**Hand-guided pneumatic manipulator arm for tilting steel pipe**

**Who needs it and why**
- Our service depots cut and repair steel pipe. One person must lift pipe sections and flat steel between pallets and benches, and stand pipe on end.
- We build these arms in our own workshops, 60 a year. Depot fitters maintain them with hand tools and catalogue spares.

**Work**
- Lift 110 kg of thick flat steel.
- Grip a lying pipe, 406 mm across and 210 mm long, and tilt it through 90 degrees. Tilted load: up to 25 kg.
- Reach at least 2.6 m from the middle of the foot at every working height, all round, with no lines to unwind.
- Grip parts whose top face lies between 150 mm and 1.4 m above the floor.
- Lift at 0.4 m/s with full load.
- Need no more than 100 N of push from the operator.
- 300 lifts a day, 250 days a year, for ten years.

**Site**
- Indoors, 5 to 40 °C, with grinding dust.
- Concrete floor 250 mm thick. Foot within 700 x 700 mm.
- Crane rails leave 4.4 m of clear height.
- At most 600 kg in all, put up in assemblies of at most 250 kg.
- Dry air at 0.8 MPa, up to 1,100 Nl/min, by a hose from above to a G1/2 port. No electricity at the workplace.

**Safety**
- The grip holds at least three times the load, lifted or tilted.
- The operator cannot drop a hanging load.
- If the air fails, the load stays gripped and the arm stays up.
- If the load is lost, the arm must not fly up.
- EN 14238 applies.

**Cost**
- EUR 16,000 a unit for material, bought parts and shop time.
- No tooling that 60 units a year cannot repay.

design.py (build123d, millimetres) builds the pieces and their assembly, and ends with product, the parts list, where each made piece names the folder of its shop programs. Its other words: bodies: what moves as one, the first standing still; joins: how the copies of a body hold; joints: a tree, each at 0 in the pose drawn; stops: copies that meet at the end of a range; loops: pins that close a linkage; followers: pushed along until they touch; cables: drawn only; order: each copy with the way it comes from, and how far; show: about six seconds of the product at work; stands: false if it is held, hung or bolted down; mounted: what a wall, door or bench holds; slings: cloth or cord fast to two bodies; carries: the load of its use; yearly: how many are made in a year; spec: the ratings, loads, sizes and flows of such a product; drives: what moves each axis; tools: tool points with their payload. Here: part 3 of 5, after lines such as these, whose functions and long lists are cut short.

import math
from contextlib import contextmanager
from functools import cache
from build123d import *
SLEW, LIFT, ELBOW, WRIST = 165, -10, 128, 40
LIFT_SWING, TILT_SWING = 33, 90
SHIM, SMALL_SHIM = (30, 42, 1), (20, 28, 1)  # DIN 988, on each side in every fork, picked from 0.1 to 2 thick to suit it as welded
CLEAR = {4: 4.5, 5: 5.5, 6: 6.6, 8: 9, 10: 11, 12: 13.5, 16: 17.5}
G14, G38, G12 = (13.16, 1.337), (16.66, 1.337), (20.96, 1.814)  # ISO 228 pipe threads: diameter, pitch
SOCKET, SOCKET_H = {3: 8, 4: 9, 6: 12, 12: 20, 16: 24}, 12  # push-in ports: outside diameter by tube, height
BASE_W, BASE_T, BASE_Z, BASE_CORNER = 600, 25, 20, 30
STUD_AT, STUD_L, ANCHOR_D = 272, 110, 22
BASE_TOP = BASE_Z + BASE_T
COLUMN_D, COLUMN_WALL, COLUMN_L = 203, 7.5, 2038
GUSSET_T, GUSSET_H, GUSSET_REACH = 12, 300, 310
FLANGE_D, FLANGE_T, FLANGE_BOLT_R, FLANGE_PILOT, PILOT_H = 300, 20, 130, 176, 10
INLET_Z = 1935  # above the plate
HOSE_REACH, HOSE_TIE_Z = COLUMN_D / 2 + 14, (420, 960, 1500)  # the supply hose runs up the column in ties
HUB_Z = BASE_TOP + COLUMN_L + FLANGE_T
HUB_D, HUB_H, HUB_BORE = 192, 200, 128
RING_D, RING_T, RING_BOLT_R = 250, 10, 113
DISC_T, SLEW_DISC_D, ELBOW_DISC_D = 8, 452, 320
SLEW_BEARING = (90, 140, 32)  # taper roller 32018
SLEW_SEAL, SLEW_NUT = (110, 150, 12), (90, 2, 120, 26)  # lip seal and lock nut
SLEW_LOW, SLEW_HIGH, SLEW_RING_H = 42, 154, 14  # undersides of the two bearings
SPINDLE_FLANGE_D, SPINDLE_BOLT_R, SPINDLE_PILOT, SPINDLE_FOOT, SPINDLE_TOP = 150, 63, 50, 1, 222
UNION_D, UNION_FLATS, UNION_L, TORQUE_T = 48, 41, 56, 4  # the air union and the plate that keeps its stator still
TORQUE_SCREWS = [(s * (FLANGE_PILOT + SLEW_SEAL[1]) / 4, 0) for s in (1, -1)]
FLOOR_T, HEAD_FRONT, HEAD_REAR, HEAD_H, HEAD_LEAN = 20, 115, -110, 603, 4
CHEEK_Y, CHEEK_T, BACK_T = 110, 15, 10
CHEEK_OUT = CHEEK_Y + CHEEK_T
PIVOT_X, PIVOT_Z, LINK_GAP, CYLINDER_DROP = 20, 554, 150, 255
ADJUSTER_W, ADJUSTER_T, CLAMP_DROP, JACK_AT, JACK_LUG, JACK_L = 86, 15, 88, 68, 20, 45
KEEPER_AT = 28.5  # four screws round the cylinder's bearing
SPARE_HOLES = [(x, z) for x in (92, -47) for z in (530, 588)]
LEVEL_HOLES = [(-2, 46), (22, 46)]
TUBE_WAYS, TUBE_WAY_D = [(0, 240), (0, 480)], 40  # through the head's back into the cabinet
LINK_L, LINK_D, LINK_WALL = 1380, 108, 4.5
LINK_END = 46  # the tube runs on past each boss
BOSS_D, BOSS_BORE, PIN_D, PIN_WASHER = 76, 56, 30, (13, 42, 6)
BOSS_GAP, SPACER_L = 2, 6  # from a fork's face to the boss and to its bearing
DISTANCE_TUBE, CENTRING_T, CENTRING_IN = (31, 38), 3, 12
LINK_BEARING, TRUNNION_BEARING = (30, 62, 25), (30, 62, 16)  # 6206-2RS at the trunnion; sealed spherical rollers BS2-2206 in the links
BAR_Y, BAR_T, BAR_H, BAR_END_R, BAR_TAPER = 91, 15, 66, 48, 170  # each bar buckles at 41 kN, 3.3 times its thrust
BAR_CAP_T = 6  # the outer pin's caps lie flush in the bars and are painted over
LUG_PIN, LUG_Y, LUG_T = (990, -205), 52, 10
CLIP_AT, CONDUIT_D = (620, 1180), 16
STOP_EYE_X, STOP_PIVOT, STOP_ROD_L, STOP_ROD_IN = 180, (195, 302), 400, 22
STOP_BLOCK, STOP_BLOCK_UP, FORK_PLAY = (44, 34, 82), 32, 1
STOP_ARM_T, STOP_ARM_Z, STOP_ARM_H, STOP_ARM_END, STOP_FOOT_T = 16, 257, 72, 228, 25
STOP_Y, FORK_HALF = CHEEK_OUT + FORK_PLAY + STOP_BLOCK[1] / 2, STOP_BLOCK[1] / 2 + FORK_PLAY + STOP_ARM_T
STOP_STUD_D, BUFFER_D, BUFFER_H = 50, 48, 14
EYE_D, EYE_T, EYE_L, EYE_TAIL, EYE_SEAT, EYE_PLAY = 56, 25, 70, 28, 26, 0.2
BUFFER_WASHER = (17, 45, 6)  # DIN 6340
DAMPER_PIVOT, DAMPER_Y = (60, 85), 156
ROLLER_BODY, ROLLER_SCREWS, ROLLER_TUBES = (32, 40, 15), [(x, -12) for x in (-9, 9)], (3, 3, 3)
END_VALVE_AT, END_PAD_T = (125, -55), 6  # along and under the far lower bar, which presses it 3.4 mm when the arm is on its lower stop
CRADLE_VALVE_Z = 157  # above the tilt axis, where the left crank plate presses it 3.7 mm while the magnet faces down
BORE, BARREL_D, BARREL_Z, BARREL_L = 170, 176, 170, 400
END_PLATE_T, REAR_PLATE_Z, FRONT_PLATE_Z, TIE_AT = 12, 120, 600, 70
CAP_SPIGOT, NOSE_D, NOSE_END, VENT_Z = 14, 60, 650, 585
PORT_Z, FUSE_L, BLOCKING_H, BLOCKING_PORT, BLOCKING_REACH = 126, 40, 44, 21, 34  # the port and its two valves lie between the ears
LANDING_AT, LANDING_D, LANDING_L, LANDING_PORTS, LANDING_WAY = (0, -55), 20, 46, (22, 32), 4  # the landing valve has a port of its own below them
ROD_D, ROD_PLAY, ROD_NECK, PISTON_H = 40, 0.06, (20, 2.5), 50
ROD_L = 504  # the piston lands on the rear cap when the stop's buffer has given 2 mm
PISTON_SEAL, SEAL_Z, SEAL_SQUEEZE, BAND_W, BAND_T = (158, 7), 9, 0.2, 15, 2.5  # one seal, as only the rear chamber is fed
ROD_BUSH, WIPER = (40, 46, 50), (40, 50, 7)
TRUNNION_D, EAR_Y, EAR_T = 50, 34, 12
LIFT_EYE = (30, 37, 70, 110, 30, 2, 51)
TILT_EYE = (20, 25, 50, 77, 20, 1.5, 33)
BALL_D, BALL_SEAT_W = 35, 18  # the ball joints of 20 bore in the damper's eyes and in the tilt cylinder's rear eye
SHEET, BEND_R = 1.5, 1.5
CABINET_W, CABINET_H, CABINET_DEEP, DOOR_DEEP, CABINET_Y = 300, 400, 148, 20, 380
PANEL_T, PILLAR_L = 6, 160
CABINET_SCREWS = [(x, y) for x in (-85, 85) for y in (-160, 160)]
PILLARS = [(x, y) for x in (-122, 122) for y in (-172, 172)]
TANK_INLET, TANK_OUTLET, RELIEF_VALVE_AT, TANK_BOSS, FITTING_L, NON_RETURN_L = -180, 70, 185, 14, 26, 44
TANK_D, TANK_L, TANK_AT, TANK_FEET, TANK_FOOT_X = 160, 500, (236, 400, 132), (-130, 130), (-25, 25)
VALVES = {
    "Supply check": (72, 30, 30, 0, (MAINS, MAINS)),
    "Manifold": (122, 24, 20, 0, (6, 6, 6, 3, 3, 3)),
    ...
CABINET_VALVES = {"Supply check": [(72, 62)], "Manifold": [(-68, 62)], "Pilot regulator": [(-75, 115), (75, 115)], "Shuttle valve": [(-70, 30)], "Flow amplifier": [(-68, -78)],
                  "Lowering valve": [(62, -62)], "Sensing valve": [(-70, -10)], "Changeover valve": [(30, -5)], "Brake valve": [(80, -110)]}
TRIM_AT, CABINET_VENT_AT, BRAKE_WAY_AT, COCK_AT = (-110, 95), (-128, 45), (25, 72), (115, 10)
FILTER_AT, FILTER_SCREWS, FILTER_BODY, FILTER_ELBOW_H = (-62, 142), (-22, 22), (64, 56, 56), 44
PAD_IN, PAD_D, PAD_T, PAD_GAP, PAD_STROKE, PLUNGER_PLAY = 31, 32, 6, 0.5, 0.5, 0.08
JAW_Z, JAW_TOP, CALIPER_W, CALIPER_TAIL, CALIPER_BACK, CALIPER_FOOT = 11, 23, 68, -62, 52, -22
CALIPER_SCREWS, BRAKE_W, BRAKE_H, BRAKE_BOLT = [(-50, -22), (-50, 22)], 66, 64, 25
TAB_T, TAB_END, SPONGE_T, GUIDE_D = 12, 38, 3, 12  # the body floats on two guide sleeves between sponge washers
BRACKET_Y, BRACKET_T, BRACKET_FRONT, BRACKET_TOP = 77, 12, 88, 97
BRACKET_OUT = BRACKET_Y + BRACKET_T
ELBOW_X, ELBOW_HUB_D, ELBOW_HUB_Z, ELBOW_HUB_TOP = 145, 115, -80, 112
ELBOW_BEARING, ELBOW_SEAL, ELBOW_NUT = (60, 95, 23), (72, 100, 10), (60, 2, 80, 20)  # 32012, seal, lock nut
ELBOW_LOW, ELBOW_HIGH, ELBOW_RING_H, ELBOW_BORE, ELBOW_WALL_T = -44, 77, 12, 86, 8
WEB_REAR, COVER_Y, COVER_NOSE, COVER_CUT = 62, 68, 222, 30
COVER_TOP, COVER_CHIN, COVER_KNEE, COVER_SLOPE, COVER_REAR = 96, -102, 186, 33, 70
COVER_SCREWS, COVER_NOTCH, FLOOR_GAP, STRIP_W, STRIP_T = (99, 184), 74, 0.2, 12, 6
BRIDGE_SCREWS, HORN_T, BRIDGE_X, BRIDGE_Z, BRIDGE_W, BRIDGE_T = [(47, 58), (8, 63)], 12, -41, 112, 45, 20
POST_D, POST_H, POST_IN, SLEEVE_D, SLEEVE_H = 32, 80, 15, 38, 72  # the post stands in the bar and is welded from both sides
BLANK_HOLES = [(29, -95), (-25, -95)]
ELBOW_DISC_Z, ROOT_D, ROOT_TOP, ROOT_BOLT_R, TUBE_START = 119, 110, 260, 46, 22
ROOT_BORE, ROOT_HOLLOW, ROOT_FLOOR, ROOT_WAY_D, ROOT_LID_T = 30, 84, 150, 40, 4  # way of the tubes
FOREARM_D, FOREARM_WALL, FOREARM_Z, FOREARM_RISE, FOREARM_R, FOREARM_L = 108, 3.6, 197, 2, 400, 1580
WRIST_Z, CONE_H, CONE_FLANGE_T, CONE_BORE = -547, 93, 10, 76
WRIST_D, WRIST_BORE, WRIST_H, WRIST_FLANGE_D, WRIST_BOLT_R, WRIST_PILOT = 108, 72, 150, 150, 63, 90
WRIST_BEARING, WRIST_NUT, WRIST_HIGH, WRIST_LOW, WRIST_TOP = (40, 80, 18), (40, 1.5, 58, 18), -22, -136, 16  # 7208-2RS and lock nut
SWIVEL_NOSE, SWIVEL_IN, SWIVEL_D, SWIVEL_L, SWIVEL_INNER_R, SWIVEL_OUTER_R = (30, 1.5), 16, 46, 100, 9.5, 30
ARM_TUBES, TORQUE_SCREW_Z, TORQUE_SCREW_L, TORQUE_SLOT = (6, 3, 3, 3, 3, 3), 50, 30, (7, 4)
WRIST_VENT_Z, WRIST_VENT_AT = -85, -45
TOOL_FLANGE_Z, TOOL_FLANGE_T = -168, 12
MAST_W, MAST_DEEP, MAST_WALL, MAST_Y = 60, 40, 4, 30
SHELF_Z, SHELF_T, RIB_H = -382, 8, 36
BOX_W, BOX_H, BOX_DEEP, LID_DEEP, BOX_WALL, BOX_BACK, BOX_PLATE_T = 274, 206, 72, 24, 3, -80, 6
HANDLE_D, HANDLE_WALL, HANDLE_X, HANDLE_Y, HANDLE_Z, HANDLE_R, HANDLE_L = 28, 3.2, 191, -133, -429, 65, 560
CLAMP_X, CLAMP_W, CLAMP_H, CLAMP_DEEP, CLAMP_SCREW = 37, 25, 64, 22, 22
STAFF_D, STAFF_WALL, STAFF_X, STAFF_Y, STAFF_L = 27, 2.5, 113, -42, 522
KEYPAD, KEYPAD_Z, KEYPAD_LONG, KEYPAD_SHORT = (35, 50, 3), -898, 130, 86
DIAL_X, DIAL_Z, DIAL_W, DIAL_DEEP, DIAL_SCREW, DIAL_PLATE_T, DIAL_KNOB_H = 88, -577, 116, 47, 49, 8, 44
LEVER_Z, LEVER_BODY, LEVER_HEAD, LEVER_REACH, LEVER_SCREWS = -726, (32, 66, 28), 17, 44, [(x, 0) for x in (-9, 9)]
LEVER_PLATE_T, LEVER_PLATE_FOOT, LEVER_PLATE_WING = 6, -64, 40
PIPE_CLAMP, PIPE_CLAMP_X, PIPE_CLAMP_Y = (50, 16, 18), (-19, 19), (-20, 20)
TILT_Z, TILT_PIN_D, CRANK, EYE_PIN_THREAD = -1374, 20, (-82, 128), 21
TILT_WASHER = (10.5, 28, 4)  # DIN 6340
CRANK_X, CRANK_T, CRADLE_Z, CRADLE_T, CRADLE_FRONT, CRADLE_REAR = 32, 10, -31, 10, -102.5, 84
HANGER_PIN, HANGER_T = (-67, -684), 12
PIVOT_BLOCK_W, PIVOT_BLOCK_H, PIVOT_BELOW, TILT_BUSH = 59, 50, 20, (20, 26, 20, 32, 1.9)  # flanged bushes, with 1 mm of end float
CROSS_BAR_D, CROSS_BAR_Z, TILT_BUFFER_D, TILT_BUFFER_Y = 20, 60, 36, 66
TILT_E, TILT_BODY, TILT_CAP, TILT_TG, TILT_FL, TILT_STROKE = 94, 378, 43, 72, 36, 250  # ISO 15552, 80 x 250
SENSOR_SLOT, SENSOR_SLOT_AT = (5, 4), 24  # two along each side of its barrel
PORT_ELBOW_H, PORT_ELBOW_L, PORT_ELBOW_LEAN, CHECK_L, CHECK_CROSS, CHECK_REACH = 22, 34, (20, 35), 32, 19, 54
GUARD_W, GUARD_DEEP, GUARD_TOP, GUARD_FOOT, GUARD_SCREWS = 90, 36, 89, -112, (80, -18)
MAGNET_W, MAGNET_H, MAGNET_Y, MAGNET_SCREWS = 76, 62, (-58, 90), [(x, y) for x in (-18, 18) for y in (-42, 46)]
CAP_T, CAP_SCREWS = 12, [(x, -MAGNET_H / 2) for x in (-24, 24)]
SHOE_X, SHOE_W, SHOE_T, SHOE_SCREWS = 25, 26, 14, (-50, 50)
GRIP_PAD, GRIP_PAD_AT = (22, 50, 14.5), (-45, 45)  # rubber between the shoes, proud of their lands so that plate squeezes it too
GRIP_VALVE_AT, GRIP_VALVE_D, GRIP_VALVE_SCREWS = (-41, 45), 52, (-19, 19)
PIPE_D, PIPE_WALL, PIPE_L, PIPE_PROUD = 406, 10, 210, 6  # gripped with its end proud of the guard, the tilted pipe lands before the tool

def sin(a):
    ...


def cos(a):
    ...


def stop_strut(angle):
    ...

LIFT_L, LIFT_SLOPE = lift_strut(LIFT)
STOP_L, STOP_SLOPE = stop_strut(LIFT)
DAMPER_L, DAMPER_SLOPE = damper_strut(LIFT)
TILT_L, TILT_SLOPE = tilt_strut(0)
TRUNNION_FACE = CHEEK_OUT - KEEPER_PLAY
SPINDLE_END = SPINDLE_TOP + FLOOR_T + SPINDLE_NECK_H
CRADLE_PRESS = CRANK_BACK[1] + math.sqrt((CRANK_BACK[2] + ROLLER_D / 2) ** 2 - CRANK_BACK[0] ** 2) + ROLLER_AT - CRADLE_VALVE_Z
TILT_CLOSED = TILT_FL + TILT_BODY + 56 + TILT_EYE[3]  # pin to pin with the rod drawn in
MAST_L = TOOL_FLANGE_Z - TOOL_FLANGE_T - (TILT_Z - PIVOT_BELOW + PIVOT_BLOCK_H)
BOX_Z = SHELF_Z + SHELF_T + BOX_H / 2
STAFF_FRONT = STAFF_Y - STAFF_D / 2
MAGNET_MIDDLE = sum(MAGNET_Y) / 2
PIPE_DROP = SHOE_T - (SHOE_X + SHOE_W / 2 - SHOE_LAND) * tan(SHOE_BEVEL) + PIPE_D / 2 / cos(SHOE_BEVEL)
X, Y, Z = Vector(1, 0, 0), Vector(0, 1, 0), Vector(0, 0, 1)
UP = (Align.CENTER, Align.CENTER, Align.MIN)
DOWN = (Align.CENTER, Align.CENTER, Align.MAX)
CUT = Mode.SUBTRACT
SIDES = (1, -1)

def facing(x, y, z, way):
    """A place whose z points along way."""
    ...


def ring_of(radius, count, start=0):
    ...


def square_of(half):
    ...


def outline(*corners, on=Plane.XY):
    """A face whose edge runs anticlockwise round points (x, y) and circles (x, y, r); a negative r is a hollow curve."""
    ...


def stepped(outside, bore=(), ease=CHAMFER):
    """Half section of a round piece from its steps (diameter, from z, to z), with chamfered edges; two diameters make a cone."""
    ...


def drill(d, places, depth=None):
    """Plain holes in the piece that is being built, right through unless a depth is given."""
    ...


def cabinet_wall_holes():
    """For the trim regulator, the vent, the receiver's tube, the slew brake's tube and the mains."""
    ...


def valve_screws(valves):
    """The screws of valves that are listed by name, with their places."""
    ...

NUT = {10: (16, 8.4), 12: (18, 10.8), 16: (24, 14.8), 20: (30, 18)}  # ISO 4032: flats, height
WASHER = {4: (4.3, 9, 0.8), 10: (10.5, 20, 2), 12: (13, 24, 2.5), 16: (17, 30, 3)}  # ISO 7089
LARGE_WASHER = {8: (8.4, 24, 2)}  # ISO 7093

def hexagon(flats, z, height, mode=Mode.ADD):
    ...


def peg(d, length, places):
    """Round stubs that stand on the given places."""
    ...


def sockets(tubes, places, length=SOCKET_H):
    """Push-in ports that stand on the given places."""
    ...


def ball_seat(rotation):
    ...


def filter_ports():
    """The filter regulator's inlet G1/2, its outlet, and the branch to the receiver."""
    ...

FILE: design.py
def make_brake_cylinder():
    with BuildPart() as body:
        for z in (0, BRAKE_H - 12):
            with BuildSketch(Plane.XY.offset(z)):
                RectangleRounded(BRAKE_W, BRAKE_W, 6)
            extrude(amount=12)
        Cylinder(29, BRAKE_H, align=UP)
        sockets([6], [Pos(0, 0, BRAKE_H)])
        drill(CLEAR[6], square_of(BRAKE_BOLT))
        drill(16.05, [facing(0, 0, 0, -Z)], 36)
    return body.part


def make_brake_rod():
    """Its end is a plunger that runs in the caliper's jaw."""
    jaw = JAW_TOP - DISC_T / 2 - PAD_STROKE - PAD_T
    with BuildPart() as rod:
        revolve(stepped([(PAD_D - PLUNGER_PLAY, 0, jaw - 0.5), (16, jaw - 0.5, jaw + 36)]), Axis.Z)
        drill(6, [facing(0, 0, 0, -Z)], 10)
    return rod.part


def make_brake_pad():
    with BuildPart() as pad:
        revolve(stepped([(6, -8, 0), (PAD_D, 0, PAD_T)]), Axis.Z)
    return pad.part


def make_tilt_cylinder():
    """z runs along the cylinder from its rear pin; the ports face +y."""
    front, nose = TILT_FL + TILT_BODY - TILT_CAP, TILT_FL + TILT_BODY
    with BuildPart() as case:
        with BuildSketch(Plane.XY.offset(TILT_FL + TILT_CAP)):
            Circle(TILT_E / 2 - 2)
            for angle in (45, 135):
                RectangleRounded(118, 22, 10, rotation=angle)
            Rectangle(80, 80)
            Circle(39.9, mode=CUT)
            with PolarLocations(40, 4):
                with Locations((0, -SENSOR_SLOT_AT), (0, SENSOR_SLOT_AT)):
                    Rectangle(2 * SENSOR_SLOT[1], SENSOR_SLOT[0], mode=CUT)
        extrude(amount=TILT_BODY - 2 * TILT_CAP)
        for z in (TILT_FL, front):
            with BuildSketch(Plane.XY.offset(z)):
                RectangleRounded(TILT_E, TILT_E, 9)
            extrude(amount=TILT_CAP)
            drill(G38[0], [facing(0, TILT_E / 2, z + TILT_CAP / 2, Y)], 14)
            drill(9, [facing(-22, TILT_E / 2, z + TILT_CAP / 2, Y)], 3)  # cushion screw
        with Locations((0, 0, TILT_FL), (0, 0, nose)):
            with PolarLocations(TILT_E / 2, 4):
                Box(16, TILT_TG - 20, 8, mode=CUT)  # the caps are relieved between their screw bosses
        drill(10, [facing(x, y, z, along) for x, y in square_of(TILT_TG / 2) for z, along in ((TILT_FL, -Z), (nose, Z))], 16)
        revolve(stepped([(45, nose, nose + 20), ((45, 39), nose + 20, nose + 34)], ease=0), Axis.Z)
        drill(25.05, [(0, 0, nose + 34)], TILT_CAP + 34)
    return case.part


def make_tilt_rod():
    """z = 0 is the rod's shoulder."""
    piston = TILT_FL + TILT_CAP - (TILT_CLOSED - TILT_EYE[3] - 10)
    with BuildPart() as rod:
        revolve(stepped([(79.7, piston, piston + TILT_BODY - 2 * TILT_CAP - TILT_STROKE), (25, piston + TILT_BODY - 2 * TILT_CAP - TILT_STROKE, 0), (20, 0, 40)]), Axis.Z)
    return rod.part


def make_tilt_eye():
    with BuildPart() as eye:
        with BuildSketch(Plane.XY.offset(TILT_FL - 14)):
            RectangleRounded(TILT_E, TILT_E, 9)
        extrude(amount=14)
        extrude(outline((0, 0, 24), (30, TILT_FL - 10), (-30, TILT_FL - 10), on=Plane.YZ), BALL_SEAT_W / 2, both=True)
        ball_seat((0, 90, 0))
        drill(CLEAR[10], square_of(TILT_TG / 2))
        drill(17, [facing(x, y, TILT_FL - 14, -Z) for x, y in square_of(TILT_TG / 2)], 10)
    return eye.part


def make_port_elbow():
    """Its outlet, a G1/4 stub, swivels and points to +x."""
    with BuildPart() as elbow:
        revolve(stepped([(G38[0], -10, 0), (18, 0, PORT_ELBOW_H + 10)], ease=1), Axis.Z)
        hexagon(21, 0, 7)
        peg(16, PORT_ELBOW_L, [facing(0, 0, PORT_ELBOW_H, X)])
        peg(G14[0], 8, [facing(PORT_ELBOW_L, 0, PORT_ELBOW_H, X)])
    return elbow.part


def check_ports():
    """Mouths of a check valve's inlet, of the branch from that to the other valve, and of its own pilot."""
    return [Pos(0, 0, CHECK_L + SOCKET_H)] + [facing(CHECK_REACH, y, CHECK_CROSS, X) for y in (-4, 4)]


def make_check_valve():
    """The pilot's cylinder lies across it toward +x, and the throttle's screw opposite."""
    with BuildPart() as valve:
        revolve(stepped([(24, 0, CHECK_L)], ease=1.5), Axis.Z)
        peg(17, CHECK_REACH, [facing(0, 0, CHECK_CROSS, X)])
        peg(10, 20, [facing(0, 0, CHECK_CROSS, -X)])
        sockets([6], [Pos(0, 0, CHECK_L)])
        drill(4, check_ports()[1:], SOCKET_H - 2)
        drill(G14[0], [facing(0, 0, 0, -Z)], 10)
    return valve.part


def make_grip_valve():
    with BuildPart() as valve:
        revolve(stepped([(GRIP_VALVE_D, 0, 8), (GRIP_VALVE_D - 4, 8, 20)], ease=2), Axis.Z)
        sockets([4, 4], [Pos(0, 0, 20), facing(GRIP_VALVE_D / 2 - 4, 0, 12, X)])
        drill(CLEAR[4], [(0, y) for y in GRIP_VALVE_SCREWS])
    return valve.part


def magnet_studs():
    """The screws of the two shoes and the two pads."""
    return [(s * SHOE_X, MAGNET_MIDDLE + y) for s in SIDES for y in SHOE_SCREWS] + [(0, MAGNET_MIDDLE + y) for y in GRIP_PAD_AT]


def make_magnet():
    """Its mounting face lies on z = 0, and it has two poles, one above each shoe."""
    length = MAGNET_Y[1] - MAGNET_Y[0]
    with BuildPart() as magnet:
        with Locations((0, MAGNET_MIDDLE)):
            Box(MAGNET_W, length, MAGNET_H, align=DOWN)
        with Locations(*[(s * MAGNET_W / 2, MAGNET_MIDDLE, -MAGNET_H / 2 - 4) for s in SIDES]):
            Box(2, length - 16, MAGNET_H - 18, mode=CUT)
        peg(8, PIPE_DROP - PIPE_D / 2, [facing(0, MAGNET_MIDDLE, -MAGNET_H, -Z)])
        drill(8, MAGNET_SCREWS, 14)
        drill(5, [facing(x, MAGNET_Y[1], z, Y) for x, z in CAP_SCREWS], 12)
        drill(5, [facing(x, y, -MAGNET_H, -Z) for x, y in magnet_studs()], 10)
    return magnet.part


def make_grip_pad():
    with BuildPart() as pad:
        Box(*GRIP_PAD, align=UP)
        drill(CLEAR[5], [(0, 0)])
        drill(10, [(0, 0, GRIP_PAD[2])], GRIP_PAD[2] - 5)
    return pad.part


def make_magnet_cap():
    with BuildPart() as cap:
        with Locations((0, MAGNET_Y[1] + CAP_T / 2, 0)):
            Box(MAGNET_W + 4, CAP_T, MAGNET_H + 6, align=DOWN)
        chamfer(cap.edges().filter_by(Axis.Y), 3)
        drill(CLEAR[5], [facing(x, MAGNET_Y[1] + CAP_T, z, Y) for x, z in CAP_SCREWS], CAP_T)
    return cap.part


# ---- Frames of the links


def framed(origin, x_way, z_way):
    return Location(Plane(origin, x_dir=x_way, z_dir=z_way))


def upright(y):
    """Stands a plate in the arm's plane, from y toward -y."""
    return Pos(0, y, 0) * Rot(90, 0, 0)


def pair(inner, thick):
    return [upright(inner + thick), upright(-inner)]


def across(x):
    """Stands a plate in the tilt plane, from x toward +x."""
    return framed((x, 0, 0), Y, X)


def ends(x, half, z):
    """The two ends of a pivot of the arm, each facing outward."""
    return [facing(x, s * half, z, Y * s) for s in SIDES]


def tilt_ends(y, half, z):
    return [facing(s * half, y, z, X * s) for s in SIDES]


def spots(points, z, way=Z):
    return [facing(x, y, z, way) for x, y in points]


def lifted(places, z):
    return [place * Pos(0, 0, z) for place in places]


FLIP = Rot(0, 180, 0)
FLOOR = Location()
COLUMN = Pos(0, 0, BASE_TOP)
HUB = Pos(0, 0, HUB_Z)
HEAD = Pos(0, 0, HUB_Z + SPINDLE_TOP + FLOOR_T) * Rot(0, 0, SLEW)
SPINDLE = HUB * Rot(0, 0, SLEW)
BACK = HEAD * Pos(HEAD_REAR, 0, 0) * Rot(0, HEAD_LEAN, 0) * framed((0, 0, 0), -Y, -X)
CABINET = BACK * Pos(0, CABINET_Y)

DOOR = CABINET * Pos(0, 0, SHEET + PANEL_T + PILLAR_L + SHEET) * FLIP
TANK = BACK * Pos(*TANK_AT)
FILTER = HEAD * framed((FILTER_AT[0], -CHEEK_OUT - BACK_T, FILTER_AT[1]), X, -Y)
UPPER = HEAD * Pos(PIVOT_X, 0, PIVOT_Z) * Rot(0, -LIFT, 0)
LOWER = HEAD * Pos(PIVOT_X, 0, PIVOT_Z - LINK_GAP) * Rot(0, -LIFT, 0)
STRUT = HEAD * Pos(PIVOT_X, 0, PIVOT_Z - CYLINDER_DROP) * Rot(0, -LIFT_SLOPE, 0)
CYLINDER = STRUT * framed((0, 0, 0), Y, X)
PISTON = CYLINDER * Pos(0, 0, LIFT_L - LIFT_EYE[3] - ROD_L)
STOP = HEAD * Pos(STOP_PIVOT[0], STOP_Y, STOP_PIVOT[1]) * Rot(0, 90 - STOP_SLOPE, 0)
DAMPER = HEAD * Pos(DAMPER_PIVOT[0], -DAMPER_Y, DAMPER_PIVOT[1]) * Rot(0, 90 - DAMPER_SLOPE, 0)
END_VALVE = HEAD * Pos(PIVOT_X, END_PAD_T - CHEEK_Y, PIVOT_Z - LINK_GAP) * Rot(0, LIFT_SWING, 0) * framed((END_VALVE_AT[0], 0, END_VALVE_AT[1]), -X, Y)
BRACKET = UPPER * Pos(LINK_L, 0, 0) * Rot(0, LIFT, 0)
ELBOW_AXIS = BRACKET * Pos(ELBOW_X, 0, 0)
FOREARM = ELBOW_AXIS * Rot(0, 0, ELBOW)
TUBE = FOREARM * Pos(0, 0, FOREARM_Z) * Rot(0, -FOREARM_RISE, 0)
CONE = FOREARM * Pos(FOREARM_L, 0, WRIST_Z)
TOOL = CONE * Rot(0, 0, WRIST)
BOX = TOOL * framed((0, BOX_BACK, BOX_Z), X, -Y)
LID = BOX * Pos(0, 0, BOX_DEEP + LID_DEEP)
DIAL = TOOL * framed((DIAL_X, STAFF_FRONT, DIAL_Z), X, -Y)
LEVER = TOOL * framed((-STAFF_X, STAFF_Y, LEVER_Z), X, -Y)
LEVER_VALVE = LEVER * Pos(0, 0, PIPE_CLAMP[2] + LEVER_PLATE_T)
KEYPADS = [TOOL * Pos(s * STAFF_X, STAFF_FRONT - KEYPAD[1] / 2, KEYPAD_Z) for s in SIDES]
TILTER = TOOL * framed((0, *HANGER_PIN), X, (0, cos(TILT_SLOPE), sin(TILT_SLOPE)))
CRADLE = TOOL * Pos(0, MAST_Y, TILT_Z)
CRADLE_VALVE = CRADLE * framed((-MAST_W / 2, 0, CRADLE_VALVE_Z), Y, -X)
MAGNET = CRADLE * Pos(0, 0, CRADLE_Z - CRADLE_T)
GRIP_VALVE = CRADLE * across(CRANK_X + CRANK_T) * Pos(*GRIP_VALVE_AT)
SLEW_BRAKE = SPINDLE * framed((PAD_IN - SLEW_DISC_D / 2, 0, HUB_H + DISC_T / 2), -X, Z)
ELBOW_BRAKE = ELBOW_AXIS * framed((0, PAD_IN - ELBOW_DISC_D / 2, ELBOW_DISC_Z + DISC_T / 2), -Y, -Z)


def point(frame, *at):
    return [round(v, 3) for v in (frame * Pos(*at)).position]


def way(frame, along):
    return [round(v, 5) for v in ((frame * Pos(along)).position - frame.position).normalized()]


# ---- Order of assembly: every copy gets its place, its body and its step here

# Screws and nuts without a lock nut go in with threadlocker, and pipe threads with sealant.

places, bodies, joins, order = {}, {"column": []}, [], []
benches = [order]


def lay(name, body, frame, *where):
    """Records copies of a piece and gives their names."""
    names = []
    for place in where or [Location()]:
        places.setdefault(name, []).append(frame * place)
        names.append(f"{name}-{len(places[name])}")
    bodies.setdefault(body, []).extend(names)
    return names


def put(names, frame, along, travel):
    benches[-1].append({"put": names, "from": way(frame, along), "travel": travel} if benches[-1] else {"put": names})


def fit(name, body, frame, *where, along=None, travel=100, to=(), by="weld"):
    """Copies that go in one by one, along their own axis unless told otherwise, and are joined to the copies in to."""
    names = lay(name, body, frame, *where)
    for copy, place in zip(names, where or [Location()]):
        put([copy], frame if along else frame * place, along or Z, travel)
        joins.extend([copy, other, by] for other in to)
    return names


def screw(d, length, body, frame, where, kind="Screw"):
    return fit(f"{kind} M{d}x{length}", body, frame, *where, travel=length + 5)


def fit_round_corner(name, body, frame, places, travel, out):
    """Copies that come in along out and then go home along their own axis."""
    for copy, place in zip(lay(name, body, frame, *places), places):
        benches[-1].append({"put": [copy], "path": [[travel * v for v in way(frame * place, Z)], [out.length * v for v in way(frame, out)]]})


def bearing(name, outer_body, inner_body, frame, place, seat, travel, shaft=None):
    rings = lay(f"{name} outer ring", outer_body, frame, place) + lay(f"{name} inner ring", inner_body, frame, place)
    put(rings, frame * place, Z, travel)
    joins.append([rings[0], seat, "press"])
    if shaft:
        joins.append([rings[1], shaft, "press"])


def fork_pin_ends(body, frame, where):
    """A thick washer and a screw on each end of a pin; they clamp the fork on what lies in it."""
    fit("Pin washer", body, frame, *where, travel=20)
    screw(12, 25, body, frame, lifted(where, PIN_WASHER[2]))


def panel_part(name, body, frame, place, wall, out, nut="Panel nut"):
    """A part in the wall of a box, and its nut, which comes in from out."""
    fit(name, body, frame, place, travel=30)
    fit_round_corner(nut, body, frame, [place * Pos(0, 0, -wall) * FLIP], 16, out)


def roller_valve(body, plunger_body, frame, pressed):
    put(lay("Roller valve", body, frame) + lay("Roller plunger", plunger_body, frame, Pos(0, -pressed, 0)), frame, Z, 20)
    screw(4, 20, body, frame, spots(ROLLER_SCREWS, ROLLER_BODY[2]))


@contextmanager
def bench(name, frame, along, travel):
    """What is built aside and then goes in as one."""
    benches.append([])
    yield
    steps = benches.pop()
    benches[-1].append({"group": name, "steps": steps})
    benches[-1].append({"put": [f"@{name}"], "from": way(frame, along), "travel": travel} if len(benches[-1]) > 1 else {"put": [f"@{name}"]})


# Column: MIG fillet welds throughout
with bench("column", FLOOR, Z, 150):
    plate = fit("Base plate", "column", FLOOR, Pos(0, 0, BASE_Z))
    column = fit("Column tube", "column", COLUMN, to=plate)
    for angle in range(45, 360, 90):
        fit("Gusset", "column", COLUMN * Rot(0, 0, angle), upright(GUSSET_T / 2), along=Z, travel=350, to=plate + column)
    fit("Column flange", "column", COLUMN, Pos(0, 0, COLUMN_L), to=column)
    # Their nuts level the whole column, so the hub's flange lies flat on it.
    studs = fit("Floor stud", "column", FLOOR, *spots(square_of(STUD_AT), STUD_L), travel=120)
    fit("Nut M16", "column", FLOOR, *spots(square_of(STUD_AT), BASE_Z, -Z), travel=30)
    fit("Washer M16", "column", COLUMN, *spots(square_of(STUD_AT), 0))
    fit("Nut M16", "column", COLUMN, *spots(square_of(STUD_AT), WASHER[16][2]))
fit("Inlet fitting", "column", COLUMN, facing(-COLUMN_D / 2, 0, INLET_Z, -X))
for tie in lay("Hose tie", "column", COLUMN, *[Pos(0, 0, z) for z in HOSE_TIE_Z]):
    order.append({"put": [tie], "in_place": "tied"})
    joins.append([tie, column[0], "tie"])

with bench("slew hub", HUB, Z, 120):
    housing = fit("Slew housing", "column", HUB)
    fit("Hub flange", "column", HUB, along=-Z, to=housing)  # flange and ring are welded from their open sides only
    fit("Disc ring", "column", HUB, Pos(0, 0, HUB_H - RING_T), to=housing)
    fit("Slew disc", "column", HUB, Pos(0, 0, HUB_H))
    screw(6, 16, "column", HUB, spots(ring_of(RING_BOLT_R, 6), HUB_H - RING_T, -Z))
    bearing("Slew bearing", "column", "head", HUB, Pos(0, 0, SLEW_HIGH), housing[0], 80, "Slew spindle-1")
    fit("Slew seal", "column", HUB, Pos(0, 0, HUB_H - SLEW_SEAL[2]), to=housing, by="press")
    fit("Slew spindle", "head", SPINDLE, travel=230)
    bearing("Slew bearing", "column", "head", HUB, Pos(0, 0, SLEW_LOW + SLEW_BEARING[2]) * FLIP, housing[0], 100)
    fit("Slew seal ring", "head", SPINDLE, Pos(0, 0, SLEW_LOW) * FLIP)
    fit("Slew seal", "column", HUB, Pos(0, 0, SLEW_LOW - 2) * FLIP, to=housing, by="press")
    fit("Slew nut", "head", SPINDLE, Pos(0, 0, SLEW_LOW - SLEW_RING_H) * FLIP)
    union = Pos(0, 0, SPINDLE_FOOT) * FLIP
    put(lay("Slew union rotor", "head", SPINDLE, union) + lay("Slew union stator", "column", HUB, union), HUB, -Z, 40)
    fit("Torque plate", "column", HUB, Pos(0, 0, -PILOT_H) * FLIP, travel=70)
    screw(5, 12, "column", HUB, spots(TORQUE_SCREWS, -PILOT_H - TORQUE_T, -Z))
hub_bolts = ring_of(FLANGE_BOLT_R, 4, 45)
screw(12, 55, "column", HUB, spots(hub_bolts, FLANGE_T))
fit("Washer M12", "column", HUB, *spots(hub_bolts, -FLANGE_T, -Z), travel=30)
fit("Nut M12", "column", HUB, *spots(hub_bolts, -FLANGE_T - WASHER[12][2], -Z), travel=30)

# Head
jacks = [(s, framed((PIVOT_X + k * (JACK_AT - JACK_LUG / 2), s * (CHEEK_OUT + JACK_LUG / 2), PIVOT_Z - LINK_GAP), Z, X * k)) for s in SIDES for k in SIDES]
stop_down, stop_up = stop_strut(-LIFT_SWING)[0], stop_strut(LIFT_SWING)[0]
high_buffer = Pos(0, 0, STOP_L - stop_down + STOP_BLOCK_UP)
low_buffer = Pos(0, 0, STOP_L - stop_up + STOP_BLOCK_UP - STOP_BLOCK[2]) * FLIP


def stop_buffer(place, rod):
    """A buffer on the stop rod, backed by a thick washer, a nut and a lock nut."""
    fit("Stop buffer", "stop rod", STOP, place, travel=120, to=rod, by="press")
    for name, z in (("Heavy washer M16", 0), ("Nut M16", BUFFER_WASHER[2]), ("Thin nut M16", BUFFER_WASHER[2] + NUT[16][1])):
        fit(name, "stop rod", STOP, place * Pos(0, 0, BUFFER_H + z))


with bench("head", HEAD, Z, 60):
    floor = fit("Head floor", "head", HEAD, Pos(0, 0, -FLOOR_T))
    cheeks = fit("Head cheek", "head", HEAD, *pair(CHEEK_Y, CHEEK_T), along=Z, travel=650, to=floor)
    fit("Valve pad", "head", END_VALVE, Pos(0, 0, -END_PAD_T), to=cheeks[1:])
    fit("Head back", "head", BACK, Pos(0, 0, -BACK_T), to=cheeks + floor)
    for s, place in jacks:
        fit("Jack lug", "head", HEAD, place, along=Y * s, to=[cheeks[s < 0]])
    foot = fit("Stop arm foot", "head", HEAD, framed((HEAD_FRONT - STOP_FOOT_T, CHEEK_OUT, STOP_ARM_Z), Y, X), along=Y, to=cheeks[:1])
    for y, base in ((CHEEK_OUT, cheeks[:1]), (STOP_Y + FORK_HALF, foot)):
        fit("Stop arm", "head", HEAD, upright(y), along=X, to=base)
    fit("Damper stud", "head", DAMPER, facing(0, DAMPER_Y - CHEEK_OUT, 0, -Y), to=cheeks[1:])
    fit("Caliper tab", "head", SLEW_BRAKE, Pos(0, 0, JAW_TOP + SPONGE_T), along=X, to=floor)
    fit("Tank arm", "head", BACK, *[Pos(0, TANK_AT[1] + y, -BACK_T) for y in TANK_FEET], along=X, to=cheeks[1:])
    fit("Filter guard", "head", HEAD, Pos(0, 0, -FLOOR_T + 4), along=-Y, to=floor)
    fit("Filter plate", "head", FILTER, Pos(0, 0, -BACK_T), to=cheeks[1:])
    roller_valve("head", "end plunger", END_VALVE, 0)
    fit("Stop block", "stop block", STOP)
    fit("Block screw", "head", STOP, *ends(0, FORK_HALF, 0), travel=30)
    with bench("stop rod", STOP, Z, 320):
        rod = fit("Stop rod", "stop rod", STOP, Pos(0, 0, STOP_L - EYE_L + STOP_ROD_IN))
        stop_buffer(high_buffer, rod)
        fit("Thin nut M16", "stop rod", STOP, Pos(0, 0, STOP_L - EYE_L) * FLIP, along=Z)
        eye = fit("Stop eye", "stop rod", STOP, Pos(0, 0, STOP_L) * upright(EYE_T / 2), along=Z, travel=40)
        fit("Eye bush", "stop rod", STOP, facing(0, -EYE_T / 2, STOP_L, Y), travel=40, to=eye, by="press")
    stop_buffer(low_buffer, rod)
fit_round_corner("Screw M12x35", "head", HEAD, spots(ring_of(SPINDLE_BOLT_R, 8, 22.5), 0), 50, X * 250)
SPINDLE_PORT = SPINDLE * framed((0, 0, SPINDLE_END), -Y, Z)
fit("Spindle elbow", "head", SPINDLE_PORT, travel=60)
fit("Spirit level", "head", HEAD, framed((20, CHEEK_Y, 0), -X, Y), along=-Y, travel=30)
screw(4, 25, "head", HEAD, [facing(x, CHEEK_OUT, z, Y) for x, z in LEVEL_HOLES])
screw(8, 12, "head", HEAD, [p for x, z in SPARE_HOLES for p in ends(x, CHEEK_OUT, z)], "Button screw")

# Lift cylinder
FUSE = CYLINDER * framed((0, 0, PORT_Z), -Y, -Z)
LIFT_PORT = FUSE * Pos(0, 0, FUSE_L)
LANDING = CYLINDER * framed((*LANDING_AT, REAR_PLATE_Z + END_PLATE_T), -Y, -Z)
with bench("lift cylinder", HEAD, Z, 480):
    rear = fit("Rear plate", "lift cylinder", CYLINDER, Pos(0, 0, REAR_PLATE_Z))
    ears = fit("Cylinder ear", "lift cylinder", STRUT, *pair(EAR_Y, EAR_T), along=-X, to=rear)
    fit("Trunnion tube", "lift cylinder", STRUT, upright(0), travel=230, to=ears)
    with bench("rear cap", CYLINDER, Z, 50):
        cap = fit("Rear cap", "lift cylinder", CYLINDER)
        fit("O-ring", "lift cylinder", CYLINDER, Pos(0, 0, BARREL_Z + CAP_SPIGOT / 2), travel=20, to=cap, by="press")
    fit("Lift barrel", "lift cylinder", CYLINDER, Pos(0, 0, BARREL_Z), travel=40)
    with bench("piston", CYLINDER, Z, 400):
        fit("Piston rod", "lift rod", PISTON)
        piston = fit("Piston", "lift rod", PISTON, Pos(0, 0, -PISTON_H), along=-Z)
        band = lay("Guide band", "lift rod", PISTON, Pos(0, 0, -(PISTON_H + BAND_W) / 2))
        benches[-1].append({"put": band, "in_place": "wound"})
        fit("Piston seal", "lift rod", PISTON, facing(0, 0, SEAL_Z - PISTON_H, -Z), travel=50, to=piston, by="press")
    with bench("front cap", CYLINDER, Z, 350):
        cap = fit("Front cap", "lift cylinder", CYLINDER)
        fit("Rod bush", "lift cylinder", CYLINDER, Pos(0, 0, NOSE_END - WIPER[2] - ROD_BUSH[2]), to=cap, by="press")
        fit("Rod wiper", "lift cylinder", CYLINDER, Pos(0, 0, NOSE_END - WIPER[2]), to=cap, by="press")
        fit("O-ring", "lift cylinder", CYLINDER, Pos(0, 0, BARREL_Z + BARREL_L - CAP_SPIGOT / 2), along=-Z, travel=20, to=cap, by="press")
    fit("Front plate", "lift cylinder", CYLINDER, Pos(0, 0, FRONT_PLATE_Z), travel=300)
    fit("Tie rod", "lift cylinder", CYLINDER, *spots(square_of(TIE_AT), 0), travel=540)
    fit("Nut M12", "lift cylinder", CYLINDER, *spots(square_of(TIE_AT), REAR_PLATE_Z, -Z), *spots(square_of(TIE_AT), FRONT_PLATE_Z + END_PLATE_T), travel=30)
    with bench("bellows", CYLINDER, Z, 280):
        bellows = fit("Bellows", "lift cylinder", CYLINDER, Pos(0, 0, NOSE_END))
        fit("Hose clamp", "lift cylinder", CYLINDER, Pos(0, 0, NOSE_END - 6), along=-Z, travel=20, to=bellows, by="clamp")
    joins.append([bellows[0], cap[0], "clamp"])
    fit("Lift rod end", "lift rod", CYLINDER, Pos(0, 0, LIFT_L), travel=60)
    fit_round_corner("Flow fuse", "lift cylinder", FUSE, [Location()], 20, X * 120)
    fit_round_corner("Blocking valve", "lift cylinder", LIFT_PORT, [Location()], 11, X * 120)
    fit("Landing valve", "lift cylinder", LANDING, travel=30)
    fit("Silencer", "lift cylinder", CYLINDER, facing(-BARREL_D / 2, 0, VENT_Z, -X), travel=30)
trunnion_z = PIVOT_Z - CYLINDER_DROP
trunnion_seat = TRUNNION_FACE - TRUNNION_BEARING[2]
fit("Trunnion pin", "lift cylinder", STRUT, upright(0), along=Y, travel=280)
fit("Link shim", "lift cylinder", STRUT, *ends(0, trunnion_seat - SHIM[2], 0), travel=40)
for place, cheek in zip(ends(PIVOT_X, trunnion_seat, trunnion_z), cheeks):
    bearing("Trunnion bearing", "head", "lift cylinder", HEAD, place, cheek, 60)
fork_pin_ends("lift cylinder", STRUT, ends(0, TRUNNION_FACE, 0))
keepers = [p for x, z in square_of(KEEPER_AT) for p in ends(PIVOT_X + x, CHEEK_OUT, trunnion_z + z)]
fit("Large washer M8", "head", HEAD, *keepers, travel=20)
screw(8, 16, "head", HEAD, lifted(keepers, LARGE_WASHER[8][2]))


def link_bearings(body, pin_body, frame, x, z, gap, boss, distance_tube):
    """Two bearings, the tube between them and a spacer outside each, in a boss that turns between faces at y = +-gap."""
    half = gap - SPACER_L - LINK_BEARING[2]
    near, far = ends(x, half, z)
    bearing("Link bearing", body, pin_body, frame, near, boss[0], 60)
    with bench(f"distance tube of {boss[0]}", frame * far, Z, 2 * gap):
        tube = fit(f"{distance_tube} distance tube", pin_body, frame, near * FLIP)
        fit("Centring ring", pin_body, frame, *ends(x, half - CENTRING_IN, z), travel=20, to=tube)
    bearing("Link bearing", body, pin_body, frame, far, boss[0], 60)
    fit("Link spacer", pin_body, frame, *ends(x, gap - SPACER_L, z), travel=10)


def link_shims(body, frame, x, z, gap, along):
    fit("Link shim", body, frame, *ends(x, gap - SHIM[2], z), along=along, travel=130)


with bench("lower link", HEAD, Z, 400):
    boss = fit("Head boss", "lower link", LOWER, upright(0))
    fit("Lower bar", "lower link", LOWER, *[framed((0, s * BAR_Y, 0), X, Y * s) for s in SIDES], to=boss)
    link_bearings("lower link", "head", LOWER, 0, 0, CHEEK_Y, boss, "Head")
link_shims("head", HEAD, PIVOT_X, PIVOT_Z - LINK_GAP, CHEEK_Y, X)
fit("Head pin", "head", LOWER, upright(0), along=Y, travel=300)

with bench("upper link", HEAD, Z, 560):
    tube = fit("Link tube", "upper link", UPPER, upright(0))
    boss = fit("Head boss", "upper link", UPPER, upright(0), travel=170, to=tube)
    outer = fit("Link boss", "upper link", UPPER, Pos(LINK_L, 0, 0) * upright(0), travel=140, to=tube)
    fit("Lift lug", "upper link", UPPER, *pair(LUG_Y, LUG_T), along=-Z, to=tube)
    fit("Stop stud", "upper link", UPPER, facing(STOP_EYE_X, 0, 0, Y), travel=210, to=tube)
    link_bearings("upper link", "head", UPPER, 0, 0, CHEEK_Y, boss, "Head")
    link_bearings("upper link", "elbow bracket", UPPER, LINK_L, 0, BRACKET_Y, outer, "Link")
    fit("Link cap", "upper link", UPPER, facing(-LINK_END, 0, 0, -X), facing(LINK_L + LINK_END, 0, 0, X), travel=15, to=tube, by="press")
    clips = [framed((x - 16, 0, -LINK_D / 2), X, -Z) for x in CLIP_AT]
    fit("Conduit clip", "upper link", UPPER, *clips)
    screw(4, 8, "upper link", UPPER, [clip * Pos(16, 0, 3) for clip in clips], "Button screw")
link_shims("head", HEAD, PIVOT_X, PIVOT_Z, CHEEK_Y, Z)
fit("Head pin", "head", UPPER, upright(0), along=Y, travel=300)
for s, place in zip(SIDES, pair(CHEEK_OUT, ADJUSTER_T)):
    fit("Adjuster plate", "head", HEAD, Pos(PIVOT_X, 0, PIVOT_Z) * place, along=Y * s)
adjuster_face = CHEEK_OUT + ADJUSTER_T
fork_pin_ends("head", HEAD, ends(PIVOT_X, adjuster_face, PIVOT_Z) + ends(PIVOT_X, adjuster_face, PIVOT_Z - LINK_GAP))
fit("Washer M10", "head", HEAD, *ends(PIVOT_X, adjuster_face, PIVOT_Z - CLAMP_DROP), travel=20)
screw(10, 30, "head", HEAD, ends(PIVOT_X, adjuster_face + WASHER[10][2], PIVOT_Z - CLAMP_DROP))
fit("Thin nut M10", "head", HEAD, *[place * Pos(0, 0, JACK_LUG) for s, place in jacks], travel=12)
fit("Jack screw", "head", HEAD, *[place * Pos(0, 0, JACK_L + ADJUSTER_W / 2 - JACK_AT + JACK_LUG / 2) for s, place in jacks], travel=50)
balls = lay("Damper ball", "head", DAMPER, upright(0)) + lay("Damper ball", "upper link", DAMPER, Pos(0, 0, DAMPER_L) * upright(0))
put(lay("Damper", "damper", DAMPER) + lay("Damper rod", "damper rod", DAMPER, Pos(0, 0, DAMPER_L)) + balls, DAMPER, -Y, 60)
fit("Eye screw", "upper link", UPPER, *[facing(STOP_EYE_X, s * (y + EYE_T / 2 + EYE_PLAY), 0, Y * s) for s, y in zip(SIDES, (STOP_Y, DAMPER_Y))])
for name, y in (("Washer M16", EYE_T / 2), ("Nut M16", EYE_T / 2 + WASHER[16][2])):
    fit(name, "head", DAMPER, facing(0, -y, 0, -Y), travel=25)
fit("Lift spacer", "upper link", UPPER, *ends(LUG_PIN[0], LIFT_EYE[1] / 2, LUG_PIN[1]), along=-Z)
link_shims("upper link", UPPER, *LUG_PIN, LUG_Y, -Z)
fit("Lift pin", "upper link", UPPER, Pos(LUG_PIN[0], 0, LUG_PIN[1]) * upright(0), along=Y, travel=140)
fork_pin_ends("upper link", UPPER, ends(LUG_PIN[0], LUG_Y + LUG_T, LUG_PIN[1]))

# Elbow: the forearm goes into its bracket on the bench, under the press, and both are hung on the links as one
web_middle = (BRACKET_TOP + ELBOW_HUB_Z) / 2
with bench("elbow", BRACKET, X, 200):
    hub = fit("Elbow hub", "elbow bracket", ELBOW_AXIS)
    webs = fit("Upper web", "elbow bracket", BRACKET, Pos(0, 0, BRACKET_TOP - BRACKET_T), to=hub)
    webs += fit("Lower web", "elbow bracket", BRACKET, Pos(0, 0, ELBOW_HUB_Z), along=-Z, to=hub)
    wall = fit("Elbow wall", "elbow bracket", ELBOW_AXIS, framed((-ELBOW_HUB_D / 2, 0, web_middle), Y, -X), to=webs + hub)
    fit("Cover strip", "elbow bracket", BRACKET, framed((COVER_SCREWS[1], COVER_Y - SHEET - STRIP_T, web_middle), X, Y), to=webs)
    sides = [fit("Elbow cheek", "elbow bracket", BRACKET, place, along=Y * s, to=webs + wall)[0] for s, place in zip(SIDES, pair(BRACKET_Y, BRACKET_T))]
    boss = fit("Bracket boss", "elbow bracket", BRACKET, Pos(0, 0, -LINK_GAP) * upright(0), travel=200, to=sides)
    link_bearings("elbow bracket", "lower link", BRACKET, 0, -LINK_GAP, BAR_Y, boss, "Bracket")
    screw(6, 10, "elbow bracket", BRACKET, [p for x, z in BLANK_HOLES for p in ends(x, BRACKET_OUT, z)], "Set screw")
    bearing("Elbow bearing", "elbow bracket", "forearm", ELBOW_AXIS, Pos(0, 0, ELBOW_HIGH), hub[0], 60, "Forearm root-1")
    fit("Elbow seal", "elbow bracket", ELBOW_AXIS, Pos(0, 0, ELBOW_HUB_TOP - ELBOW_SEAL[2]), to=hub, by="press")
    with bench("forearm", FOREARM, Z, 220):
        root = fit("Forearm root", "forearm", FOREARM)
        tube = fit("Forearm tube", "forearm", TUBE, Pos(TUBE_START, 0, 0), along=X, to=root)  # fillet of 6 all round
        fit("Root lid", "forearm", FOREARM, Pos(0, 0, ROOT_TOP - ROOT_LID_T), to=root)
        cone = fit("Wrist cone", "forearm", TOOL, along=-Z, to=tube)
        fit("Cone flange", "forearm", TOOL, along=-Z, to=cone)
        fit("Elbow disc", "forearm", FOREARM, Pos(0, 0, ELBOW_DISC_Z + DISC_T) * FLIP, travel=220)
        screw(6, 16, "forearm", FOREARM, spots(ring_of(ROOT_BOLT_R, 6, 30), ELBOW_DISC_Z, -Z), "Flush screw")
    bearing("Elbow bearing", "elbow bracket", "forearm", ELBOW_AXIS, Pos(0, 0, ELBOW_LOW + ELBOW_BEARING[2]) * FLIP, hub[0], 70)
    fit("Elbow seal ring", "forearm", FOREARM, Pos(0, 0, ELBOW_LOW) * FLIP, travel=50)
    fit("Elbow seal", "elbow bracket", ELBOW_AXIS, Pos(0, 0, ELBOW_LOW - 1) * FLIP, travel=50, to=hub, by="press")
    fit("Elbow nut", "forearm", FOREARM, Pos(0, 0, ELBOW_LOW - ELBOW_RING_H) * FLIP, travel=40)
link_shims("elbow bracket", BRACKET, 0, 0, BRACKET_Y, -X)
fit("Elbow pin", "elbow bracket", BRACKET, upright(0), along=Y, travel=200)
fork_pin_ends("elbow bracket", BRACKET, ends(0, BRACKET_OUT, 0))
link_shims("lower link", LOWER, LINK_L, 0, BAR_Y, -Z)
fit("Bar pin", "lower link", LOWER, Pos(LINK_L, 0, 0) * upright(0), along=Y, travel=230)
fit("Bar cap", "lower link", LOWER, *ends(LINK_L, BAR_Y + BAR_T - BAR_CAP_T, 0), travel=20)
screw(8, 20, "lower link", LOWER, ends(LINK_L, BAR_Y + BAR_T, 0), "Flush screw")
with bench("bridge", BRACKET, Vector(-1, 0, 1), 100):  # welded on a dummy bracket
    bar = fit("Bridge bar", "elbow bracket", BRACKET, Pos(BRIDGE_X, 0, BRIDGE_Z))
    post = fit("Stop post", "elbow bracket", BRACKET, Pos(BRIDGE_X, 0, BRIDGE_Z + BRIDGE_T - POST_IN), to=bar)
    for s, place in zip(SIDES, pair(BRACKET_OUT, HORN_T)):
        fit("Bridge horn", "elbow bracket", BRACKET, place, along=Y * s, to=bar)
    fit("Stop sleeve", "elbow bracket", BRACKET, Pos(BRIDGE_X, 0, BRIDGE_Z + BRIDGE_T + POST_H - SLEEVE_H), to=post, by="press")
screw(10, 25, "elbow bracket", BRACKET, [p for x, z in BRIDGE_SCREWS for p in ends(x, BRACKET_OUT + HORN_T, z)], "Button screw")


def caliper(name, body, frame):
    with bench(name, frame, X, 120):
        fit("Caliper body", body, frame)
        for pad_body, place, s in ((body, Pos(0, 0, -DISC_T / 2 - PAD_GAP - PAD_T), 1), (name, Pos(0, 0, DISC_T / 2 + PAD_STROKE + PAD_T) * FLIP, -1)):
            if s < 0:
                put(lay("Brake cylinder", body, frame, Pos(0, 0, JAW_TOP)) + lay("Brake rod", name, frame, place * FLIP), frame, Z, 40)
            benches[-1].append({"put": lay("Brake pad", pad_body, frame, place), "path": [[8.3 * v for v in way(frame, Z * s)], [90 * v for v in way(frame, -X)]]})
        screw(6, 75, body, frame, spots(square_of(BRAKE_BOLT), JAW_TOP + BRAKE_H))
    guides, top = spots(CALIPER_SCREWS, JAW_TOP), 2 * SPONGE_T + TAB_T
    fit("Sponge washer", body, frame, *guides[:1], along=-Y, travel=40)
    fit("Sponge washer", body, frame, *guides[1:], along=Y, travel=40)
    fit("Guide sleeve", body, frame, *guides, travel=25)
    fit("Sponge washer", body, frame, *lifted(guides, top - SPONGE_T), travel=10)
    fit("Large washer M8", body, frame, *lifted(guides, top), travel=10)
    screw(8, 30, body, frame, lifted(guides, top + LARGE_WASHER[8][2]))


caliper("slew pad", "head", SLEW_BRAKE)
caliper("elbow pad", "elbow bracket", ELBOW_BRAKE)
with bench("elbow cover", BRACKET, X, 200):
    cover = fit("Elbow cover", "elbow bracket", BRACKET)
    fit("Cover floor", "elbow bracket", BRACKET, Pos(COVER_KNEE, 0, COVER_CHIN), along=-Z, to=cover)  # TIG
cover_screws = [p for x in COVER_SCREWS for p in ends(x, COVER_Y, ELBOW_HUB_Z + BRACKET_T / 2)] + [facing(COVER_SCREWS[1], COVER_Y, z, Y) for z in (BRACKET_TOP - BRACKET_T / 2, web_middle)]
screw(5, 10, "elbow bracket", BRACKET, cover_screws, "Button screw")

# Cabinet and air supply
panel_top = SHEET + PANEL_T
wall_holes = cabinet_wall_holes()
RESERVE, BRAKE_WAY, FEED = [CABINET * place for place in wall_holes[2:]]
COCK = DOOR * Pos(*COCK_AT) * FLIP
with bench("cabinet", CABINET, Z, 100):
    cabinet = fit("Cabinet", "head", CABINET)
    for name, place in zip(("Trim regulator", "Cabinet vent", "Gland"), wall_holes):
        panel_part(name, "head", CABINET, place, SHEET, Z * 180)
    panel_part("Mains gland", "head", CABINET, wall_holes[-1], SHEET, Z * 180, "Gland nut")
    fit("Tube grommet", "head", BRAKE_WAY, travel=20, to=cabinet, by="press")
with bench("valve panel", CABINET, Z, 180):
    fit("Valve panel", "head", CABINET, Pos(0, 0, SHEET))
    for name, where in CABINET_VALVES.items():
        fit(name, "head", CABINET, *[Pos(x, y, panel_top) for x, y in where])
        screw(4, VALVES[name][2] + 5, "head", CABINET, spots(valve_screws({name: where}), panel_top + VALVES[name][2]))
    fit("Door pillar", "head", CABINET, *[Pos(x, y, panel_top) for x, y in PILLARS])
screw(8, 16, "head", CABINET, spots(CABINET_SCREWS, panel_top))
fit("Grommet", "head", BACK, *spots(TUBE_WAYS, panel_top), travel=200, to=["Valve panel-1"], by="press")
with bench("door", CABINET, Z, 60):
    fit("Cabinet door", "head", DOOR)
    panel_part("Selector", "head", COCK, Location(), SHEET, Z * -30)
screw(6, 12, "head", DOOR, spots(PILLARS, 0, -Z), "Button screw")
fit("Air receiver", "head", TANK)
screw(8, 20, "head", BACK, spots([(TANK_AT[0] + x, TANK_AT[1] + y) for x in TANK_FOOT_X for y in TANK_FEET], -BACK_T, -Z))
fit("Drain cock", "head", TANK, framed((0, -TANK_L / 2 - 20, 0), Z, -Y), travel=20)
tank_in, tank_out, tank_relief = [facing(0, y, -TANK_D / 2 - TANK_BOSS, -Z) for y in (TANK_INLET, TANK_OUTLET, RELIEF_VALVE_AT)]
for name, place in (("Non-return valve", tank_in), ("Tank fitting", tank_out), ("Safety valve", tank_relief)):
    fit(name, "head", TANK, place, travel=20)
FILTER_IN, FILTER_OUT, FILTER_BRANCH = [FILTER * port for port in filter_ports()]
with bench("filter", FILTER, Z, 100):
    fit("Filter regulator", "head", FILTER)
    fit("Filter elbow", "head", FILTER_IN, travel=20)
screw(5, 65, "head", FILTER, spots([(x, 0) for x in FILTER_SCREWS], FILTER_BODY[2]))

# Wrist
wrist_bolts = ring_of(WRIST_BOLT_R, 6, 30)
WRIST_UNION = TOOL * Pos(0, 0, WRIST_TOP)
with bench("wrist", TOOL, -Z, 130):
    housing = fit("Wrist housing", "forearm", TOOL)
    bearing("Wrist bearing", "forearm", "tool", TOOL, Pos(0, 0, WRIST_LOW + WRIST_BEARING[2]) * FLIP, housing[0], 60, "Wrist spindle-1")
    fit("Wrist spindle", "tool", TOOL, along=-Z, travel=180)
    bearing("Wrist bearing", "forearm", "tool", TOOL, Pos(0, 0, WRIST_HIGH), housing[0], 60)
    fit("Wrist nut", "tool", TOOL, Pos(0, 0, WRIST_HIGH + WRIST_BEARING[2]), travel=40)
    put(lay("Wrist union rotor", "tool", WRIST_UNION) + lay("Wrist union stator", "forearm", WRIST_UNION), TOOL, Z, 40)
screw(8, 30, "forearm", TOOL, spots(wrist_bolts, -20, -Z))
screw(6, TORQUE_SCREW_L, "forearm", TOOL, [facing(0, SWIVEL_D / 2 - TORQUE_SLOT[1] + 0.5 + TORQUE_SCREW_L, TORQUE_SCREW_Z, Y)], "Set screw")
fit("Wrist vent", "forearm", TOOL, Rot(0, 0, WRIST_VENT_AT) * framed((WRIST_D / 2 - 1, 0, WRIST_VENT_Z), Y, X), travel=20)

# Tool
clamps = [Pos(s * CLAMP_X - CLAMP_W / 2, HANDLE_Y, HANDLE_Z) * across(0) for s in SIDES]

with bench("tool frame", TOOL, -Z, 40):
    mast = fit("Mast", "tool", TOOL, Pos(0, MAST_Y, TOOL_FLANGE_Z - TOOL_FLANGE_T - MAST_L))
    fit("Tool flange", "tool", TOOL, Pos(0, 0, TOOL_FLANGE_Z - TOOL_FLANGE_T), to=mast)
    block = fit("Pivot block", "tool", CRADLE, along=-Z, to=mast)
    for s in SIDES:
        fit("Hanger plate", "tool", TOOL, across(s * (MAST_W + HANGER_T) / 2 - HANGER_T / 2), along=X * s, to=mast)
    shelf = fit("Shelf", "tool", TOOL, Pos(0, 0, SHELF_Z), along=-Y, to=mast)
    fit("Box plate", "tool", BOX, Pos(0, 0, -BOX_PLATE_T), to=shelf)
    posts = fit("Clamp post", "tool", TOOL, *clamps, along=-Z, to=shelf)
    for s, post in zip(SIDES, posts):
        fit("Shelf rib", "tool", TOOL, across(s * (MAST_W + SHELF_T) / 2 - SHELF_T / 2), along=X * s, to=mast + shelf + [post])
    staffs = fit("Control staff", "tool", TOOL, *[Pos(s * STAFF_X, STAFF_Y, SHELF_Z - STAFF_L) for s in SIDES], along=-Z, to=shelf)
    keypads = fit("Long keypad", "tool", KEYPADS[0], along=-Y, to=staffs[:1]) + fit("Short keypad", "tool", KEYPADS[1], along=-Y, to=staffs[1:])
    fit("Dial plate", "tool", DIAL, to=staffs[:1])
    fit("Tilt bush", "tool", CRADLE, *tilt_ends(0, PIVOT_BLOCK_W / 2, 0), to=block, by="press")
screw(10, 25, "tool", TOOL, spots(wrist_bolts, TOOL_FLANGE_Z - TOOL_FLANGE_T, -Z))
fit("Staff grommet", "tool", TOOL, Pos(STAFF_X, STAFF_Y, SHELF_Z + SHELF_T), travel=15, to=shelf, by="press")
roller_valve("tool", "cradle plunger", CRADLE_VALVE, CRADLE_PRESS)

with bench("cradle", CRADLE, -Z, 200):
    plate = fit("Cradle plate", "cradle", MAGNET)
    cranks = fit("Crank plate", "cradle", CRADLE, across(CRANK_X), across(-CRANK_X - CRANK_T), along=Z, travel=200, to=plate)
    fit("Cross bar", "cradle", CRADLE, facing(0, -(MAST_DEEP + CROSS_BAR_D) / 2, CROSS_BAR_Z, X), along=Z, travel=120, to=cranks)
    magnet = lay("Magnet", "cradle", MAGNET)
    put(magnet + lay("Magnet cap", "cradle", MAGNET), MAGNET, -Z, 50)
    screw(5, 20, "cradle", MAGNET, [facing(x, MAGNET_Y[1] + CAP_T, z, Y) for x, z in CAP_SCREWS], "Button screw")
    fit_round_corner("Screw M8x20", "cradle", CRADLE, spots(MAGNET_SCREWS, CRADLE_Z), 32, Y * -160)
    fit("Tilt buffer", "cradle", CRADLE, Pos(0, TILT_BUFFER_Y, CRADLE_Z))
    poles = [framed((s * SHOE_X, MAGNET_MIDDLE, -MAGNET_H), X * s, -Z) for s in SIDES]
    fit("Pole shoe", "cradle", MAGNET, *poles)
    fit("Grip pad", "cradle", MAGNET, *[framed((0, MAGNET_MIDDLE + y, -MAGNET_H), X, -Z) for y in GRIP_PAD_AT])
    screw(5, 12, "cradle", MAGNET, spots(magnet_studs(), -MAGNET_H - 5, -Z))
    fit("Grip valve", "cradle", GRIP_VALVE)
    screw(4, 30, "cradle", GRIP_VALVE, spots([(0, y) for y in GRIP_VALVE_SCREWS], 20))
    guard = framed((0, CRADLE_FRONT - SHEET, 0), X, Y)
    fit("Guard", "cradle", CRADLE, guard, along=-Y)
    screw(5, 10, "cradle", CRADLE * guard, spots([(s * (CRANK_X + CRANK_T / 2), -z) for s in SIDES for z in GUARD_SCREWS], 0, -Z), "Button screw")
crank_face = CRANK_X + CRANK_T
fit("Tilt pin", "cradle", CRADLE, across(0))
fit("Heavy washer M10", "cradle", CRADLE, *tilt_ends(0, crank_face, 0), travel=20)
screw(10, 20, "cradle", CRADLE, tilt_ends(0, crank_face + TILT_WASHER[2], 0))

TILT_PORTS = [TILTER * framed((0, TILT_E / 2, TILT_FL + z), (sin(lean), 0, s * cos(lean)), Y) for s, lean, z in zip(SIDES, PORT_ELBOW_LEAN, (TILT_CAP / 2, TILT_BODY - TILT_CAP / 2))]
CHECKS = [port * framed((PORT_ELBOW_L, 0, PORT_ELBOW_H), -Y * s, X) for s, port in zip(SIDES, TILT_PORTS)]
with bench("tilt cylinder", TOOL, -Y, 150):
    shoulder = Pos(0, 0, TILT_L - TILT_EYE[3] - 10)
    put(lay("Tilt cylinder", "tilt cylinder", TILTER) + lay("Tilt rod", "tilt rod", TILTER, shoulder), TILTER, Z, 0)
    put(lay("Tilt rear eye", "tilt cylinder", TILTER) + lay("Tilt eye ball", "tool", TILTER, across(0)), TILTER, -Z, 100)
    screw(10, 16, "tilt cylinder", TILTER, spots(square_of(TILT_TG / 2), TILT_FL - 4, -Z))
    fit("Rod nut", "tilt rod", TILTER, shoulder, travel=60)
    fit("Tilt rod end", "tilt rod", TILTER, Pos(0, 0, TILT_L), travel=60)
    for name, port, check in zip(("rear", "front"), TILT_PORTS, CHECKS):
        with bench(f"{name} port", port, Z, 30):
            fit("Port elbow", "tilt cylinder", port)
            fit("Check valve", "tilt cylinder", check, travel=20)
for spacer, body, frame, (y, z), gap in (("Hanger spacer", "tool", TOOL, HANGER_PIN, MAST_W / 2), ("Tilt spacer", "cradle", CRADLE, CRANK, CRANK_X)):
    fit(spacer, body, frame, *tilt_ends(y, TILT_EYE[1] / 2, z), along=-Y)
    fit("Eye shim", body, frame, *tilt_ends(y, gap - SMALL_SHIM[2], z), along=-Y)
    fit("Eye pin", body, frame, Pos(0, y, z) * across(0), travel=115)
    fit("Washer M16", body, frame, *tilt_ends(y, crank_face, z), travel=25)
    fit("Nut M16", body, frame, *tilt_ends(y, crank_face + WASHER[16][2], z), travel=25)
